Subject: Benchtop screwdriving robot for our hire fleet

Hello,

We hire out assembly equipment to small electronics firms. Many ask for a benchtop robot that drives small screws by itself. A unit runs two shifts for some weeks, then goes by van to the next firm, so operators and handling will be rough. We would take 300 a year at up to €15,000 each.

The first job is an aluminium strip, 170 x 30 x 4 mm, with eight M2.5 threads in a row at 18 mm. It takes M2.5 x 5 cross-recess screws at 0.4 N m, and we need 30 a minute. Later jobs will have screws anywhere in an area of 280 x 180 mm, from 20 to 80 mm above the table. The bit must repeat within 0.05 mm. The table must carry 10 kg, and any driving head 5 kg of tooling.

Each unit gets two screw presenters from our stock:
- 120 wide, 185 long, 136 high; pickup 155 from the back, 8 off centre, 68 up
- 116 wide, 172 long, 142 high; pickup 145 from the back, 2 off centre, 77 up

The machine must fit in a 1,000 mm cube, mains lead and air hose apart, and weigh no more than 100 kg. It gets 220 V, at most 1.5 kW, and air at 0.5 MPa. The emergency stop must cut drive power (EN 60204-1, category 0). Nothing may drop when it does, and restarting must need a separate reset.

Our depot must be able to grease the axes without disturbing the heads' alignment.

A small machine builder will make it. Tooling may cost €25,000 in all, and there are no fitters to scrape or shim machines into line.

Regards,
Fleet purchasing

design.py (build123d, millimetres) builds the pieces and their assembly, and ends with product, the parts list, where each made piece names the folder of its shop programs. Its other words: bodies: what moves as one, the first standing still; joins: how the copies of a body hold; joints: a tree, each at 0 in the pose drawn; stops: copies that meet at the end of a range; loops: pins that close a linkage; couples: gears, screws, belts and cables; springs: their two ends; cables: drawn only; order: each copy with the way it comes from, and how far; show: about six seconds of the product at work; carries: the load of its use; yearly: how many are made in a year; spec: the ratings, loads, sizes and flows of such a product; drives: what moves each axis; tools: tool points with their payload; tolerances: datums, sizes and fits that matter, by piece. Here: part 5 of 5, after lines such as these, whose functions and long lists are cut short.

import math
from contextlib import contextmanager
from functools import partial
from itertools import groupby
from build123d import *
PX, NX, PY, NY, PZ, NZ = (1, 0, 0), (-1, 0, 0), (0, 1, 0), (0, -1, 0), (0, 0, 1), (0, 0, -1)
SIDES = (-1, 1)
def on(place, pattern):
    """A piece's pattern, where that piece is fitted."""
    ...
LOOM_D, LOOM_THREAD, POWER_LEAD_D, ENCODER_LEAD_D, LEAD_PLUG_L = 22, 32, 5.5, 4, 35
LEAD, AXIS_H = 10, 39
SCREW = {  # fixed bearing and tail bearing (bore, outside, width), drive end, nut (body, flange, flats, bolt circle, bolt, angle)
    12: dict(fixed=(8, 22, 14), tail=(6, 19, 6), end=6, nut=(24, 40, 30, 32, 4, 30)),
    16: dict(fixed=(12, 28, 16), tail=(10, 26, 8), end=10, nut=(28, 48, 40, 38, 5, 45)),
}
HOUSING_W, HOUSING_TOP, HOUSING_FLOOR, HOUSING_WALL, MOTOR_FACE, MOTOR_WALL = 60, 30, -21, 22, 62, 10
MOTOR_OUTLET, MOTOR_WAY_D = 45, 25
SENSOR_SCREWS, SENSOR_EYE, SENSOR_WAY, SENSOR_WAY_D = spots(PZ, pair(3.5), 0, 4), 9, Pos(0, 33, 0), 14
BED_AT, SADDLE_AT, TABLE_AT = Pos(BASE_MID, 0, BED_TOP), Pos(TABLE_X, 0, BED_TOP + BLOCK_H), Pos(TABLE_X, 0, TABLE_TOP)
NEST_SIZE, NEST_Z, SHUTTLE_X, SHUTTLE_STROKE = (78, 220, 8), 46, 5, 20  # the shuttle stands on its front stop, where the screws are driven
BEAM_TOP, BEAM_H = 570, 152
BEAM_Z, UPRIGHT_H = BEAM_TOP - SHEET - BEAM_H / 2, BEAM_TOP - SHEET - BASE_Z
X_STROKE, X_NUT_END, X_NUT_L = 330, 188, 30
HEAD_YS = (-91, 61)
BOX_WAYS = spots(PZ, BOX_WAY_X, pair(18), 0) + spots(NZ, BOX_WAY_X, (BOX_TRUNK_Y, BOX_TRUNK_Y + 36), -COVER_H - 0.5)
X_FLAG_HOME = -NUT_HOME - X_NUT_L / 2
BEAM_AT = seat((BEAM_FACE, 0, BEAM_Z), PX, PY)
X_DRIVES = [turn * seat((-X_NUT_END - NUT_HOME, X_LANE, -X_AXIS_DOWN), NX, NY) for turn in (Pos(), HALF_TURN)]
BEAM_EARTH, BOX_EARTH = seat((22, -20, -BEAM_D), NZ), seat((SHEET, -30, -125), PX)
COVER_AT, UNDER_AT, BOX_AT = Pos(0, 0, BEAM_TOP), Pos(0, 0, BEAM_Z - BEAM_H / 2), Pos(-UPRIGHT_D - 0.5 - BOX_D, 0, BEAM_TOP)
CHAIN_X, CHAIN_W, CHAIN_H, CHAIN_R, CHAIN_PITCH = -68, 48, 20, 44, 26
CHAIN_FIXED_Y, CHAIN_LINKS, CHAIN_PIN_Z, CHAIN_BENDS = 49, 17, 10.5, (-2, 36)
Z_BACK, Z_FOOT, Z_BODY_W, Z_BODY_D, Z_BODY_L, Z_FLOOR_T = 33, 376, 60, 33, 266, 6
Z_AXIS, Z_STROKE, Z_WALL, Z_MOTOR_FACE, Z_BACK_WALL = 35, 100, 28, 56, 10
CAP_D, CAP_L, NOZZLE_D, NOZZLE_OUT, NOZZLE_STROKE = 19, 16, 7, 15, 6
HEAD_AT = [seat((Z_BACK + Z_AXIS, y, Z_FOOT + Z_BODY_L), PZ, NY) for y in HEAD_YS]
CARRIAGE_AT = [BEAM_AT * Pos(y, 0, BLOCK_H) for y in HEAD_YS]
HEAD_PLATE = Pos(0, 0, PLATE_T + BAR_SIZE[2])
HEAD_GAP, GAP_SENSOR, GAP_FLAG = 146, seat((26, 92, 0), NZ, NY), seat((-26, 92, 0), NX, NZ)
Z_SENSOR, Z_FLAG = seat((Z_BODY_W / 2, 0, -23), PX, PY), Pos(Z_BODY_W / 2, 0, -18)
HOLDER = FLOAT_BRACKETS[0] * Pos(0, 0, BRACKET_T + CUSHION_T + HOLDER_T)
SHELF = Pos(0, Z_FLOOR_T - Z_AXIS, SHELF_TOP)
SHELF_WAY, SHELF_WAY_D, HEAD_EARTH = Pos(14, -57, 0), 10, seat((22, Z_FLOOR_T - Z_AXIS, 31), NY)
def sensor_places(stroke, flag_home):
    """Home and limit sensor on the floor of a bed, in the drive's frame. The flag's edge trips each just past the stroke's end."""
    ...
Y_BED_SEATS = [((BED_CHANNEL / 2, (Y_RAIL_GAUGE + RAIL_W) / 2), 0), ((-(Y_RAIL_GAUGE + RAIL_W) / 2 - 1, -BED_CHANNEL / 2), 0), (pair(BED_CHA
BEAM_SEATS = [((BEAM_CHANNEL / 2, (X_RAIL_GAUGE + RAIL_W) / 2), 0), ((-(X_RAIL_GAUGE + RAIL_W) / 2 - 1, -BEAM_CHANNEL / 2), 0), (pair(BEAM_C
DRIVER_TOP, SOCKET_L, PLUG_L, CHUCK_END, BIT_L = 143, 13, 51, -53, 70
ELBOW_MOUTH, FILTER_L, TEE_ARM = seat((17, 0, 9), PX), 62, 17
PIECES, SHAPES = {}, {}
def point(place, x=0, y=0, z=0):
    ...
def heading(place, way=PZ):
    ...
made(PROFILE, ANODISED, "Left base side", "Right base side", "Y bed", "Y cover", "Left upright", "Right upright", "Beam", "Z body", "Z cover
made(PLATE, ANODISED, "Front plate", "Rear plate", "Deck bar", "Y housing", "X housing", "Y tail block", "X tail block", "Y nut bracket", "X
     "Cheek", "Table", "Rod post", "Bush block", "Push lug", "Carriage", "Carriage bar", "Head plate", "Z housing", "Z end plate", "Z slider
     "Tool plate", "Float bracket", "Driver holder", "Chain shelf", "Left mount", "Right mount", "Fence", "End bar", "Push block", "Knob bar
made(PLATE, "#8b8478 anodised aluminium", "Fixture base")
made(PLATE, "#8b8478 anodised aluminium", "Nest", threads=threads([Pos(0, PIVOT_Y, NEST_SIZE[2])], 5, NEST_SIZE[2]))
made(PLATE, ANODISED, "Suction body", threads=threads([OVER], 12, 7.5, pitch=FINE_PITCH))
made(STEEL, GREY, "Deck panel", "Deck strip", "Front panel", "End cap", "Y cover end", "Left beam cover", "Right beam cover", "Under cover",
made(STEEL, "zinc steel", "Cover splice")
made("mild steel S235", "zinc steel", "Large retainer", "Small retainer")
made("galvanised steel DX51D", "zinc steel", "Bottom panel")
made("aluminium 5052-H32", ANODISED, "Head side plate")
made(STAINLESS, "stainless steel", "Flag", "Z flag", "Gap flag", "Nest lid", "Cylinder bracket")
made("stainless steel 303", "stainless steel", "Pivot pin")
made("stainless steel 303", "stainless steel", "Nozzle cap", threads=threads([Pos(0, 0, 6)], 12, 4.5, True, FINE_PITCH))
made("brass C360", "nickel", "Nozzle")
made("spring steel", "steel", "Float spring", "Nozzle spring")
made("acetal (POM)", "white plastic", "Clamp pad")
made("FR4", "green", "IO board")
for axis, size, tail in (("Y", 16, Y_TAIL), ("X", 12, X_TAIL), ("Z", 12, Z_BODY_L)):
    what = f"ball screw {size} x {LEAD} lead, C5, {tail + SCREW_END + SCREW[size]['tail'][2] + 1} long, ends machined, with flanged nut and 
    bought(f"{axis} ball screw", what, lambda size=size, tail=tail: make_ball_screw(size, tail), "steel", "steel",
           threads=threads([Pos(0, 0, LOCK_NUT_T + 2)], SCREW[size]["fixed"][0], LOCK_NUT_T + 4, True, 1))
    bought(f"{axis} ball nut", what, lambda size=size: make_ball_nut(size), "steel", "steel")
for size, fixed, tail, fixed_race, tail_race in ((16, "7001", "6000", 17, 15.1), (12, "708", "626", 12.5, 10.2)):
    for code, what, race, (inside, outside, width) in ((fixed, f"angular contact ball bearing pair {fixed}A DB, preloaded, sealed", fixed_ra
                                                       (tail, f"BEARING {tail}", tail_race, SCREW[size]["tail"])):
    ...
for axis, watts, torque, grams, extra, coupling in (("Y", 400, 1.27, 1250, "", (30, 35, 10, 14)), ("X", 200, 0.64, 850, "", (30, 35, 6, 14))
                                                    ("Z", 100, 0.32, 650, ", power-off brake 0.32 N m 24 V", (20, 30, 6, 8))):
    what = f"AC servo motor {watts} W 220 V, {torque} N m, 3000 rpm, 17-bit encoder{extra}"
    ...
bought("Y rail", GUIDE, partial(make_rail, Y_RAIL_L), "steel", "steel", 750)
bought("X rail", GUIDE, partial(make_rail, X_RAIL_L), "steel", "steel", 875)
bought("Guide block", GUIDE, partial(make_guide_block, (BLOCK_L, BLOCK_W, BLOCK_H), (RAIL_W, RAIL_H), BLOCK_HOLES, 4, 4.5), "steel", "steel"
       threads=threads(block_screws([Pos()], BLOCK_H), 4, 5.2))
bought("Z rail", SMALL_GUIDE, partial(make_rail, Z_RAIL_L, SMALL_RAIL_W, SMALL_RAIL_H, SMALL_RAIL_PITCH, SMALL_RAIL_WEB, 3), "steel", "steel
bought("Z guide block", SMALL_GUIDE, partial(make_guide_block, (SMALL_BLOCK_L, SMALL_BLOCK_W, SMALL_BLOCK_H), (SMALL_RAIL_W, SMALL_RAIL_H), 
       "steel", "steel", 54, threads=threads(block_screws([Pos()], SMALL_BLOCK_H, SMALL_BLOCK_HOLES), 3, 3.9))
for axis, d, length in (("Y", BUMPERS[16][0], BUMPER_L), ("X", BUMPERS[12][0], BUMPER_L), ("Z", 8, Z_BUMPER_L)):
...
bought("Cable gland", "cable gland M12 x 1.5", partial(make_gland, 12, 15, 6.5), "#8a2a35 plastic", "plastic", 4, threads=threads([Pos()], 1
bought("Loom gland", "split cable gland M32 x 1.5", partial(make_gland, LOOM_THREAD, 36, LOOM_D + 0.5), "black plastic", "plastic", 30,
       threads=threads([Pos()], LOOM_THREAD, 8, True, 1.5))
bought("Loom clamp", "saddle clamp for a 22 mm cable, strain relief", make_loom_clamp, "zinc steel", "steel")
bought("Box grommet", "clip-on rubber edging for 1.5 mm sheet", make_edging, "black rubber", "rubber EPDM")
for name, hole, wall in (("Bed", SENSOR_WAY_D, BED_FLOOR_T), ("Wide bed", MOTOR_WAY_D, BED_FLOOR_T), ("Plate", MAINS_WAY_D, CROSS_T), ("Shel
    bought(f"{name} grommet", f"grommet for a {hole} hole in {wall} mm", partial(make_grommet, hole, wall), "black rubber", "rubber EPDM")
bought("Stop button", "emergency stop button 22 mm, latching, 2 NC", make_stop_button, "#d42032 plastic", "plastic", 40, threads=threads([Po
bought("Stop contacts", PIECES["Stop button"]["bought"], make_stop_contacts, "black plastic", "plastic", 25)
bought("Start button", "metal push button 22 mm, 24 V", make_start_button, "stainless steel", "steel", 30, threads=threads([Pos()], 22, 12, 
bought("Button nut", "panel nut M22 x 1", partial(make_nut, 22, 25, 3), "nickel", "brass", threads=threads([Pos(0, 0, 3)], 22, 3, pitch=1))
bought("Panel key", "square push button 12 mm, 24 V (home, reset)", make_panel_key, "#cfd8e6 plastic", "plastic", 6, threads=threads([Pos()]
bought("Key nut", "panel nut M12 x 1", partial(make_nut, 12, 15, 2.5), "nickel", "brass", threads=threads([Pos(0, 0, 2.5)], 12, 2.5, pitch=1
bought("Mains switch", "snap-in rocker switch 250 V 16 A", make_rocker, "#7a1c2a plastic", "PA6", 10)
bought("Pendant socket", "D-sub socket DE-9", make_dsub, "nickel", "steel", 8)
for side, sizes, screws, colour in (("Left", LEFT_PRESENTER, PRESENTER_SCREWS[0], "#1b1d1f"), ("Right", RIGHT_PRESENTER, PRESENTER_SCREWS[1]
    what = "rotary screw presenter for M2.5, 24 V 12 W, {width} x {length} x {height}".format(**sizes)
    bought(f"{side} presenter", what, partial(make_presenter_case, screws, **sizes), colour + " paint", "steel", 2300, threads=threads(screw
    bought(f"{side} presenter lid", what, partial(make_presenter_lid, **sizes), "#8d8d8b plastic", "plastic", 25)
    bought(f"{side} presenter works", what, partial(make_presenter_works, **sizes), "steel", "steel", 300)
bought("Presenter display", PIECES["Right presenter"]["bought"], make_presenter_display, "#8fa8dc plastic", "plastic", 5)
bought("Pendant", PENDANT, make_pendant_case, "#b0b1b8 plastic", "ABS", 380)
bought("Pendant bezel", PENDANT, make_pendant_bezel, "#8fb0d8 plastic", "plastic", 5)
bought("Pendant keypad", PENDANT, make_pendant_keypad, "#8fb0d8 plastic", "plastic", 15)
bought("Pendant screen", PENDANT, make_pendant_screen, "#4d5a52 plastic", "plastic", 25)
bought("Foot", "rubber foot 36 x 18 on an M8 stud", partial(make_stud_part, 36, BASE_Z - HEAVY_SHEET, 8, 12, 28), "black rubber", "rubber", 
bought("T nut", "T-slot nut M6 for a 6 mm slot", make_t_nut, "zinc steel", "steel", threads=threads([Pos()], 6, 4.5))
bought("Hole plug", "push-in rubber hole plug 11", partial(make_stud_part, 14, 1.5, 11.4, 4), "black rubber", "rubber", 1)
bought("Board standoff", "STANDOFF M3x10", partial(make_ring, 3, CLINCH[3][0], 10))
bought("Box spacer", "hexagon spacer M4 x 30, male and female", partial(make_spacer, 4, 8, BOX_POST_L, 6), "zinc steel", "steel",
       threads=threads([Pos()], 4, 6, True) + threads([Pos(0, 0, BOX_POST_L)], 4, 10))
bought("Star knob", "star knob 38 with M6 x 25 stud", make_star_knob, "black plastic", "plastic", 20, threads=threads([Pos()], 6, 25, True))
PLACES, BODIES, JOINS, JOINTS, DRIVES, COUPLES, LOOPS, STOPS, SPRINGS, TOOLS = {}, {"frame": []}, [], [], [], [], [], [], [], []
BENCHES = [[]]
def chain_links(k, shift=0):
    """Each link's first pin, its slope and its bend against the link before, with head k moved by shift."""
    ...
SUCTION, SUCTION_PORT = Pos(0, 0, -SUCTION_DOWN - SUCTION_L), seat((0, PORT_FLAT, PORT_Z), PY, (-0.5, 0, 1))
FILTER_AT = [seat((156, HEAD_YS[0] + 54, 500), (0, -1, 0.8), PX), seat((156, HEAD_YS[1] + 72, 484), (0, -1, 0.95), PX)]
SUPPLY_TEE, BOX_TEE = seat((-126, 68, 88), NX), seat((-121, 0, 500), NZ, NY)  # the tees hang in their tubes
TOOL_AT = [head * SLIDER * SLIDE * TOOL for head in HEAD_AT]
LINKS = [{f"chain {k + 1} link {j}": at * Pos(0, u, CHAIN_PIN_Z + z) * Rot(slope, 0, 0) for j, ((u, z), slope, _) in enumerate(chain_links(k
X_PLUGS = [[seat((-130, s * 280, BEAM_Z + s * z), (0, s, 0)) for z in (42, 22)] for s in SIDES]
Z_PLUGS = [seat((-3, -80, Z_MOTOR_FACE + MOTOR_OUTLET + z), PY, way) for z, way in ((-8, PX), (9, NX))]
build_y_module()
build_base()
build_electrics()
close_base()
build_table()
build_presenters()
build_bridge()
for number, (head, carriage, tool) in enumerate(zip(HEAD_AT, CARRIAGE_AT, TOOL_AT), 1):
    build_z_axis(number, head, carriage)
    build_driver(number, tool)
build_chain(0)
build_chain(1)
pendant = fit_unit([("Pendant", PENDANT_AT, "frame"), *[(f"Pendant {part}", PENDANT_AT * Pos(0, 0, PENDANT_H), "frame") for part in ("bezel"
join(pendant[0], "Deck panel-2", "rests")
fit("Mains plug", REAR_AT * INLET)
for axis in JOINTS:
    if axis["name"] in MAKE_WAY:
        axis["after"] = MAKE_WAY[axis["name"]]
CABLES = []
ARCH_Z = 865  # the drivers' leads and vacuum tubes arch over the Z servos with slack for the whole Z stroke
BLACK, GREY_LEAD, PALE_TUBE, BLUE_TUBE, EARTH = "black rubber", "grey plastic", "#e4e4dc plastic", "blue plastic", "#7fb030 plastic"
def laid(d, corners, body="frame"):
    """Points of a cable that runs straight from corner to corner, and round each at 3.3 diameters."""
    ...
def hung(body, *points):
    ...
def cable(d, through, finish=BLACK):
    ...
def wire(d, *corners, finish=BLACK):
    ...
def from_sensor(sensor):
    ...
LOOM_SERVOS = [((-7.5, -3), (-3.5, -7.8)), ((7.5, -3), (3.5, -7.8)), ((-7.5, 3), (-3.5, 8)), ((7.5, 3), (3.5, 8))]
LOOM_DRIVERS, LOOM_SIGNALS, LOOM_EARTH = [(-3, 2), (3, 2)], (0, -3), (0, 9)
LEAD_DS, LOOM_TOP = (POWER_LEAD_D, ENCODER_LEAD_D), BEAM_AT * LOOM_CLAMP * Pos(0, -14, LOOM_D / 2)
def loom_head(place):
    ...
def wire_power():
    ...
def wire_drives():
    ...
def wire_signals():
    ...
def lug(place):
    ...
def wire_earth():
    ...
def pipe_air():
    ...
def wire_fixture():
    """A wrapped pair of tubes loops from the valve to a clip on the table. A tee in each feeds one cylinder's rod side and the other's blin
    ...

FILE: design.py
def wire_head(k):
    s, y, n = SIDES[k], HEAD_YS[k], k + 1
    carriage, floats, drive = f"carriage {n}", f"float {n}", BEAM_AT * X_DRIVES[k]
    strip_top, strip_foot = BEAM_Z - 5, BEAM_Z - 35
    for d, place, plug, out in zip(LEAD_DS, LOOM_SERVOS[k], X_PLUGS[k], (4, -4)):
        start, (lane, _, z) = loom_head(place), point(plug)
        outlet = point(drive, 0, -37, MOTOR_FACE + MOTOR_OUTLET + out)
        run = [(lane, start[1], z)] if k else [(-135, start[1], 492 - out), (-135, -150, 492 - out), point(plug, z=-40)]
        wire(d, start, *run, point(plug))
        wire(d, point(plug, z=LEAD_PLUG_L), (lane, outlet[1], z), (lane, *outlet[1:]), outlet)
    for j, sensor in enumerate(on(drive, sensor_places(X_STROKE, X_FLAG_HOME))):
        out, pole = point(sensor * SENSOR_WAY, z=-24), 62 + 30 * k + 10 * j
        wire(3, *from_sensor(sensor), out, (out[0], out[1], 442), (-120, pole, 442), (-120, pole, strip_foot), finish=GREY_LEAD)

    def from_loom(place, z):
        start = loom_head(place)
        return [start, (-122 - 8 * k, start[1], z), (-122 - 8 * k, 80, z)]

    def from_strip(pole):
        return [(-116, pole - s * 8, strip_top), (-116, pole - s * 8, 504)]

    def through_chain(d, across, beside, start):
        x, low = CHAIN_X + across, BEAM_TOP + CHAIN_PIN_Z
        hole, high = point(BOX_AT * BOX_WAYS[1 - k], *beside)[:2], low + 2 * CHAIN_R
        points = laid(d, [*start, (*hole, 540), (*hole, 600), (x + 2, hole[1] + s * 8, 596), (x, s * 22, low), (x, s * CHAIN_FIXED_Y, low)])
        for body, link in LINKS[k].items():
            points += hung(body, (point(link, s * across, CHAIN_PITCH / 2), heading(link, PY)))
        return points + hung(carriage, ((x, y - s * 14, high), (0, -s, 0)), ((x + 4, y - s * 48, high + 34), PZ))

    plug_top = point(TOOL_AT[k] * HOLDER, z=DRIVER_TOP + SOCKET_L + PLUG_L)
    lean, way = (-34, -2)[k], HEAD_AT[k] * SHELF * SHELF_WAY
    for d, place, plug, across, beside, z, up in zip(LEAD_DS, LOOM_SERVOS[2 + k], on(HEAD_AT[k], Z_PLUGS), (-16, -11), ((-5, -4), (-7, 2)), (520, 526), (-5, 5)):
        cable(d, through_chain(d, across, beside, from_loom(place, z)) + hung(carriage, (point(plug), PX)))
        cable(d, hung(carriage, (point(plug, z=LEAD_PLUG_L), PX), (point(HEAD_AT[k], -3, -27, Z_MOTOR_FACE + MOTOR_OUTLET + up), PX)))
    cable(7, through_chain(7, -4, (3, -5), from_loom(LOOM_DRIVERS[k], 534)) + hung(carriage, ((0, y + lean, ARCH_Z), (1, 0, 0.6)), ((95, y + lean, ARCH_Z - 8), (0.7, 0, -1)))
          + hung(floats, ((118, y + lean, 690), (0.1, -lean / 150, -1)), (plug_top, NZ)))
    fork = (-34, y + 12 - s * 12, 728), (1, s * 0.4, 0)
    cable(4, through_chain(4, 9, (-3, 6), from_strip(64)) + hung(carriage, fork, ((-2, y + 13, 712), NZ)), GREY_LEAD)
    cable(3, hung(carriage, fork, ((8, y + 16, 741), PX), (point(HEAD_AT[k], -6, -27, Z_MOTOR_FACE + MOTOR_OUTLET), PX)), GREY_LEAD)  # brake
    cable(6, through_chain(6, 3, (3, 5), [point(BOX_TEE, s * TEE_ARM), point(BOX_TEE, s * 70), point(BOX_TEE, s * 70, z=-40)])
          + hung(carriage, ((-34, y - 12 - s * 20, 748), (1, s * 0.6, 0)), ((-4, y - 11, 698), NZ)), BLUE_TUBE)
    under_shelf = point(way, z=-23)
    cable(3, through_chain(3, 14, (8, 1), from_strip(96)) + hung(carriage, ((-40, y - s * 22, 735), (0.6, s, 0)), (point(way, z=32), NZ), (under_shelf, NZ),
                                                                 ((-13, y - 27, 617), (0.4, -1, 0)), ((-8, y - 39, 642), PZ), ((25, y - 39, 661), PX),
                                                                 ((52, y - 38, 660), (1, 0, -0.1)), (point(HEAD_AT[k] * Z_SENSOR, 0, 22, 3), NZ)))
    if not k:
        cable(3, hung(carriage, (under_shelf, NZ), ((4, y - 20, 594), (1, 0, -0.6)), (point(CARRIAGE_AT[k] * HEAD_PLATE * GAP_SENSOR, 0, 22, 3), PY)))
    earth = [lug(BEAM_AT * BEAM_EARTH), (-112, 30.5, 468.5), (-114, 30.5, 510)]
    cable(2.5, through_chain(2.5, 17.5, (8, 7), earth) + hung(carriage, ((-30, y - s * 20, 728), (1, s * 0.6, 0)), ((24, y - 22, 706), (0.5, 0, -1)),
                                                              (lug(HEAD_AT[k] * HEAD_EARTH), (0.3, 0, -1))), EARTH)
    cartridge, mouth = FILTER_AT[k], TOOL_AT[k] * HOLDER * SUCTION * SUCTION_PORT * ELBOW_MOUTH
    cable(6, hung(floats, (point(mouth), heading(mouth)), ((156, y + 50, 370), (0, 1, 1)), ((156, y + 90, 440), PZ), (point(cartridge), heading(cartridge))), PALE_TUBE)
    cable(6, hung(floats, (point(cartridge, z=FILTER_L), heading(cartridge)), ((139, y + lean / 4 - 2, 615), (-0.2, lean / 150, 1)), ((125, y + lean, 690), (-0.1, lean / 150, 1)))
          + hung(carriage, ((100, y + lean, ARCH_Z - 3), (-0.7, 0, 1)), ((32, y + lean, ARCH_Z - 10), (-0.6, -0.2, -1)), ((13, y - 14, 760), (-0.1, 0, -1)), ((10, y - 8, 698), NZ)))


wire_power()
wire_drives()
wire_signals()
wire_earth()
pipe_air()
wire_fixture()
wire_head(0)
wire_head(1)


def rolled(show):
    pose, steps = {}, []
    for stage in show:
        start, goal = dict(pose), stage["move"]
        count = math.ceil(max(abs(goal[x] - start.get(x, 0)) for x in ("x1", "x2")) / CHAIN_PITCH) if "x1" in goal else 0
        for n in range(1, count + 1):
            move = {name: round(value + (start.get(name, 0) - value) * (1 - n / count), 2) for name, value in goal.items()}
            for k, links in enumerate(LINKS):
                for j, (name, drawn, now) in enumerate(zip(links, chain_links(k), chain_links(k, move[f"x{k + 1}"]))):
                    if j not in (0, CHAIN_LINKS - 2):
                        move[name] = round(now[2] - drawn[2], 2)
            steps.append({"move": move, "seconds": round(stage["seconds"] / count, 3), "steady": True})
        steps += [] if count else [stage]
        pose.update(goal)
    return steps


def housing_tolerances(size, foot, motor_face):
    outside, width = SCREW[size]["fixed"][1:]
    return {"general": "ISO 2768-mK", "datums": [[0, foot, 10], [0, 0, -7]],
            "features": [{"at": [0, 0, -7], "size": "H7", "ra": 0.8}, {"at": [0, 0, motor_face - 2], "size": "H7", "position": 0.05}, {"at": [0, outside / 2 - 1, -width], "place": 0.05}]}


def bed_tolerances(seats):
    (_, shoulder), _ = seats[0]
    first, second, floor = ([15, sum(span) / 2, level] for span, level in seats)
    return {"general": "ISO 2768-mK", "datums": [first, [15, shoulder, 1]], "features": [{"at": second, "place": 0.03}, {"at": floor, "place": 0.03}]}

def copies(piece):
    shape = SHAPES[piece]()
    return [place * shape for place in PLACES[piece]]


if __name__ == "__main__":
    assembly = Compound(children=[
        *copies("Left base side"),  # Left base side
        *copies("Right base side"),  # Right base side
        *copies("Y bed"),  # Y bed
        *copies("Y cover"),  # Y cover
        *copies("Left upright"),  # Left upright
        *copies("Right upright"),  # Right upright
        *copies("Beam"),  # Beam
        *copies("Z body"),  # Z body
        *copies("Z cover"),  # Z cover
        *copies("Front plate"),  # Front plate
        *copies("Rear plate"),  # Rear plate
        *copies("Deck bar"),  # Deck bar
        *copies("Y housing"),  # Y housing
        *copies("X housing"),  # X housing
        *copies("Y tail block"),  # Y tail block
        *copies("X tail block"),  # X tail block
        *copies("Y nut bracket"),  # Y nut bracket
        *copies("X nut bracket"),  # X nut bracket
        *copies("Saddle"),  # Saddle
        *copies("Cheek"),  # Cheek
        *copies("Table"),  # Table
        *copies("Rod post"),  # Rod post
        *copies("Bush block"),  # Bush block
        *copies("Push lug"),  # Push lug
        *copies("Carriage"),  # Carriage
        *copies("Carriage bar"),  # Carriage bar
        *copies("Head plate"),  # Head plate
        *copies("Z housing"),  # Z housing
        *copies("Z end plate"),  # Z end plate
        *copies("Z slider"),  # Z slider
        *copies("Slide plate"),  # Slide plate
        *copies("Tool plate"),  # Tool plate
        *copies("Float bracket"),  # Float bracket
        *copies("Driver holder"),  # Driver holder
        *copies("Chain shelf"),  # Chain shelf
        *copies("Left mount"),  # Left mount
        *copies("Right mount"),  # Right mount
        *copies("Fence"),  # Fence
        *copies("End bar"),  # End bar
        *copies("Push block"),  # Push block
        *copies("Knob bar"),  # Knob bar
        *copies("Fixture base"),  # Fixture base
        *copies("Nest"),  # Nest
        *copies("Suction body"),  # Suction body
        *copies("Deck panel"),  # Deck panel
        *copies("Deck strip"),  # Deck strip
        *copies("Front panel"),  # Front panel
        *copies("End cap"),  # End cap
        *copies("Y cover end"),  # Y cover end
        *copies("Left beam cover"),  # Left beam cover
        *copies("Right beam cover"),  # Right beam cover
        *copies("Under cover"),  # Under cover
        *copies("Rear box"),  # Rear box
        *copies("Motor hatch"),  # Motor hatch
        *copies("Cover splice"),  # Cover splice
        *copies("Large retainer"),  # Large retainer
        *copies("Small retainer"),  # Small retainer
        *copies("Bottom panel"),  # Bottom panel
        *copies("Head side plate"),  # Head side plate
        *copies("Flag"),  # Flag
        *copies("Z flag"),  # Z flag
        *copies("Gap flag"),  # Gap flag
        *copies("Nest lid"),  # Nest lid
        *copies("Cylinder bracket"),  # Cylinder bracket
        *copies("Pivot pin"),  # Pivot pin
        *copies("Nozzle cap"),  # Nozzle cap
        *copies("Nozzle"),  # Nozzle
        *copies("Float spring"),  # Float spring
        *copies("Nozzle spring"),  # Nozzle spring
        *copies("Clamp pad"),  # Clamp pad
        *copies("IO board"),  # IO board
        *copies("Y ball screw"),  # Y ball screw
        *copies("Y ball nut"),  # Y ball nut
        *copies("X ball screw"),  # X ball screw
        *copies("X ball nut"),  # X ball nut
        *copies("Z ball screw"),  # Z ball screw
        *copies("Z ball nut"),  # Z ball nut
        *copies("Bearing 7001 inner"),  # Bearing 7001 inner
        *copies("Bearing 7001 outer"),  # Bearing 7001 outer
        *copies("Bearing 6000 inner"),  # Bearing 6000 inner
        *copies("Bearing 6000 outer"),  # Bearing 6000 outer
        *copies("Lock nut M12"),  # Lock nut M12
        *copies("Bearing 708 inner"),  # Bearing 708 inner
        *copies("Bearing 708 outer"),  # Bearing 708 outer
        *copies("Bearing 626 inner"),  # Bearing 626 inner
        *copies("Bearing 626 outer"),  # Bearing 626 outer
        *copies("Lock nut M8"),  # Lock nut M8
        *copies("Y servo"),  # Y servo
        *copies("Y servo rotor"),  # Y servo rotor
        *copies("Y coupling"),  # Y coupling
        *copies("X servo"),  # X servo
        *copies("X servo rotor"),  # X servo rotor
        *copies("X coupling"),  # X coupling
        *copies("Z servo"),  # Z servo
        *copies("Z servo rotor"),  # Z servo rotor
        *copies("Z coupling"),  # Z coupling
        *copies("Y rail"),  # Y rail
        *copies("X rail"),  # X rail
        *copies("Guide block"),  # Guide block
        *copies("Z rail"),  # Z rail
        *copies("Z guide block"),  # Z guide block
        *copies("Y bumper"),  # Y bumper
        *copies("X bumper"),  # X bumper
        *copies("Z bumper"),  # Z bumper
        *copies("Photo sensor"),  # Photo sensor
        *copies("Inner chain link"),  # Inner chain link
        *copies("Outer chain link"),  # Outer chain link
        *copies("Chain foot"),  # Chain foot
        *copies("Left chain end"),  # Left chain end
        *copies("Right chain end"),  # Right chain end
        *copies("Driver body"),  # Driver body
        *copies("Driver nose"),  # Driver nose
        *copies("Driver spindle"),  # Driver spindle
        *copies("Driver socket"),  # Driver socket
        *copies("Driver plug"),  # Driver plug
        *copies("Bit"),  # Bit
        *copies("Chuck screw"),  # Chuck screw
        *copies("Bit seal"),  # Bit seal
        *copies("Seal washer"),  # Seal washer
        *copies("Float cushion"),  # Float cushion
        *copies("Float rod"),  # Float rod
        *copies("Seat washer"),  # Seat washer
        *copies("Elbow 6"),  # Elbow 6
        *copies("Speed controller"),  # Speed controller
        *copies("Tee 4"),  # Tee 4
        *copies("Tee 6"),  # Tee 6
        *copies("Vacuum filter"),  # Vacuum filter
        *copies("Ejector"),  # Ejector
        *copies("Air regulator"),  # Air regulator
        *copies("Fixture valve"),  # Fixture valve
        *copies("Cylinder"),  # Cylinder
        *copies("Cylinder rod"),  # Cylinder rod
        *copies("Floating joint"),  # Floating joint
        *copies("Reed switch"),  # Reed switch
        *copies("Cylinder nut"),  # Cylinder nut
        *copies("Rod nut"),  # Rod nut
        *copies("Guide rod"),  # Guide rod
        *copies("Stop collar"),  # Stop collar
        *copies("Ball bush"),  # Ball bush
        *copies("Circlip"),  # Circlip
        *copies("Pivot clip"),  # Pivot clip
        *copies("Wave washer"),  # Wave washer
        *copies("Lid spacer"),  # Lid spacer
        *copies("Lid pad"),  # Lid pad
        *copies("Seat nut"),  # Seat nut
        *copies("Hose clip"),  # Hose clip
        *copies("Pad nut"),  # Pad nut
        *copies("Wing nut"),  # Wing nut
        *copies("Workpiece"),  # Workpiece
        *copies("Servo drive"),  # Servo drive
        *copies("Driver controller"),  # Driver controller
        *copies("Power supply"),  # Power supply
        *copies("Motion controller"),  # Motion controller
        *copies("Safety relay"),  # Safety relay
        *copies("Contactor"),  # Contactor
        *copies("Terminal block"),  # Terminal block
        *copies("Breaker"),  # Breaker
        *copies("Mains duct"),  # Mains duct
        *copies("Power plug"),  # Power plug
        *copies("Encoder plug"),  # Encoder plug
        *copies("Earth lug"),  # Earth lug
        *copies("Earth screw"),  # Earth screw
        *copies("Earth stud"),  # Earth stud
        *copies("Earth nut"),  # Earth nut
        *copies("Jack post"),  # Jack post
        *copies("Socket nut"),  # Socket nut
        *copies("Clinch nut M3"),  # Clinch nut M3
        *copies("Clinch nut M4"),  # Clinch nut M4
        *copies("Set screw"),  # Set screw
        *copies("DIN rail"),  # DIN rail
        *copies("Terminal strip"),  # Terminal strip
        *copies("Fan"),  # Fan
        *copies("Mains inlet"),  # Mains inlet
        *copies("Mains plug"),  # Mains plug
        *copies("Cable gland"),  # Cable gland
        *copies("Loom gland"),  # Loom gland
        *copies("Loom clamp"),  # Loom clamp
        *copies("Box grommet"),  # Box grommet
        *copies("Bed grommet"),  # Bed grommet
        *copies("Wide bed grommet"),  # Wide bed grommet
        *copies("Plate grommet"),  # Plate grommet
        *copies("Shelf grommet"),  # Shelf grommet
        *copies("Stop button"),  # Stop button
        *copies("Stop contacts"),  # Stop contacts
        *copies("Start button"),  # Start button
        *copies("Button nut"),  # Button nut
        *copies("Panel key"),  # Panel key
        *copies("Key nut"),  # Key nut
        *copies("Mains switch"),  # Mains switch
        *copies("Pendant socket"),  # Pendant socket
        *copies("Left presenter"),  # Left presenter
        *copies("Left presenter lid"),  # Left presenter lid
        *copies("Left presenter works"),  # Left presenter works
        *copies("Right presenter"),  # Right presenter
        *copies("Right presenter lid"),  # Right presenter lid
        *copies("Right presenter works"),  # Right presenter works
        *copies("Presenter display"),  # Presenter display
        *copies("Pendant"),  # Pendant
        *copies("Pendant bezel"),  # Pendant bezel
        *copies("Pendant keypad"),  # Pendant keypad
        *copies("Pendant screen"),  # Pendant screen
        *copies("Foot"),  # Foot
        *copies("T nut"),  # T nut
        *copies("Hole plug"),  # Hole plug
        *copies("Board standoff"),  # Board standoff
        *copies("Box spacer"),  # Box spacer
        *copies("Star knob"),  # Star knob
        *copies("Diamond pin 5x16"),  # Diamond pin 5x16
        *copies("Diamond pin 4x12"),  # Diamond pin 4x12
        *copies("Diamond pin 5x12"),  # Diamond pin 5x12
        *copies("Diamond pin 4x16"),  # Diamond pin 4x16
        *copies("Diamond pin 4x20"),  # Diamond pin 4x20
        *copies("Button screw M3x5 with thread lock"),  # Button screw M3x5 with thread lock
        *copies("Button screw M4x12 with thread lock"),  # Button screw M4x12 with thread lock
        *copies("Button screw M4x14"),  # Button screw M4x14
        *copies("Button screw M4x16 with thread lock"),  # Button screw M4x16 with thread lock
        *copies("Button screw M5x40"),  # Button screw M5x40
        *copies("Cap screw M3x12"),  # Cap screw M3x12
        *copies("Cap screw M3x14"),  # Cap screw M3x14
        *copies("Cap screw M3x30"),  # Cap screw M3x30
        *copies("Cap screw M3x8"),  # Cap screw M3x8
        *copies("Cap screw M3x8 with thread lock"),  # Cap screw M3x8 with thread lock
        *copies("Cap screw M4x10 with thread lock"),  # Cap screw M4x10 with thread lock
        *copies("Cap screw M4x12"),  # Cap screw M4x12
        *copies("Cap screw M4x16"),  # Cap screw M4x16
        *copies("Cap screw M4x20"),  # Cap screw M4x20
        *copies("Cap screw M4x25 with thread lock"),  # Cap screw M4x25 with thread lock
        *copies("Cap screw M4x8 with thread lock"),  # Cap screw M4x8 with thread lock
        *copies("Cap screw M5x12 with thread lock"),  # Cap screw M5x12 with thread lock
        *copies("Cap screw M5x16"),  # Cap screw M5x16
        *copies("Cap screw M5x20"),  # Cap screw M5x20
        *copies("Cap screw M5x20 with thread lock"),  # Cap screw M5x20 with thread lock
        *copies("Cap screw M5x40"),  # Cap screw M5x40
        *copies("Cap screw M6x10 with thread lock"),  # Cap screw M6x10 with thread lock
        *copies("Cap screw M6x12 with thread lock"),  # Cap screw M6x12 with thread lock
        *copies("Cap screw M6x25"),  # Cap screw M6x25
        *copies("Cap screw M6x35"),  # Cap screw M6x35
        *copies("Countersunk screw M3x8"),  # Countersunk screw M3x8
        *copies("Dowel pin 4x12"),  # Dowel pin 4x12
        *copies("Dowel pin 4x16"),  # Dowel pin 4x16
        *copies("Dowel pin 4x20"),  # Dowel pin 4x20
        *copies("Dowel pin 5x12"),  # Dowel pin 5x12
        *copies("Dowel pin 5x16"),  # Dowel pin 5x16
        *copies("Pan screw M3x10"),  # Pan screw M3x10
        *copies("Pan screw M3x5"),  # Pan screw M3x5
        *copies("Pan screw M3x6"),  # Pan screw M3x6
        *copies("Pan screw M3x8"),  # Pan screw M3x8
        *copies("Pan screw M3x8 with thread lock"),  # Pan screw M3x8 with thread lock
        *copies("Pan screw M4x10 with thread lock"),  # Pan screw M4x10 with thread lock
        *copies("Pan screw M4x6 with thread lock"),  # Pan screw M4x6 with thread lock
        *copies("Pan screw M4x8 with thread lock"),  # Pan screw M4x8 with thread lock
    ])

product = {
    "name": "Desktop twin-head screwdriving robot",
    "yearly": 300,
    "pieces": PIECES,
    "bodies": BODIES,
    "joins": JOINS,
    "joints": JOINTS,
    "couples": COUPLES,
    "drives": DRIVES,
    "loops": LOOPS,
    "stops": STOPS,
    "springs": SPRINGS,
    "tools": TOOLS + [{"on": "Table-1", "at": point(TABLE_AT), "payload_kg": 10}],
    "cables": CABLES,
    "order": BENCHES[0],
    "show": rolled([
        {"move": {"x1": -169, "x2": 168, "y": 180, "shuttle": -SHUTTLE_STROKE}, "seconds": 0.9},  # the table comes out to be loaded; the heads go to their presenters
        {"move": {"z1": -56, "z2": -47}, "seconds": 0.4},
        {"move": {"z1": 0, "z2": 0}, "seconds": 0.4},
        {"move": {"x1": 46, "x2": 90, "y": -73, "shuttle": 0}, "seconds": 0.9},
        {"move": {"z1": -46}, "seconds": 0.3},
        {"move": {"z1": -59, "nozzle 1": 4.1, "float 1": 8, "spindle 1": 3960}, "seconds": 0.8},
        {"move": {"z1": 0, "nozzle 1": 0, "float 1": 0}, "seconds": 0.3},
        {"move": {"x1": -169, "x2": -16}, "seconds": 0.7},  # one head drives while the other fetches
        {"move": {"z1": -56, "z2": -46}, "seconds": 0.3},
        {"move": {"z1": 0, "z2": -59, "nozzle 2": 4.1, "float 2": 8, "spindle 2": 3960}, "seconds": 0.8},
        {"move": {"z2": 0, "nozzle 2": 0, "float 2": 0}, "seconds": 0.3},
        {"move": {"x1": 0, "x2": 0, "y": 0}, "seconds": 0.7},
    ]),
    "tolerances": {"Y housing": housing_tolerances(16, -AXIS_H, MOTOR_FACE), "X housing": housing_tolerances(12, -AXIS_H, MOTOR_FACE),
                   "Z housing": housing_tolerances(12, Z_FLOOR_T - Z_AXIS, Z_MOTOR_FACE), "Y bed": bed_tolerances(Y_BED_SEATS), "Beam": bed_tolerances(BEAM_SEATS)},
    "carries": [{"on": ["Table-1"], "newtons": 100}],
    "spec": {"grams": 85000, "volts": 220, "watts": 1500,
             "flows": [{"of": "air", "bar": 0.6, "in": point(tool * HOLDER * SUCTION, z=1 - CAP_L - NOZZLE_OUT), "out": point(tool * HOLDER * SUCTION * SUCTION_PORT * ELBOW_MOUTH, z=-1)}
                       for tool in TOOL_AT]},  # the 0.6 bar lie below the atmosphere
}
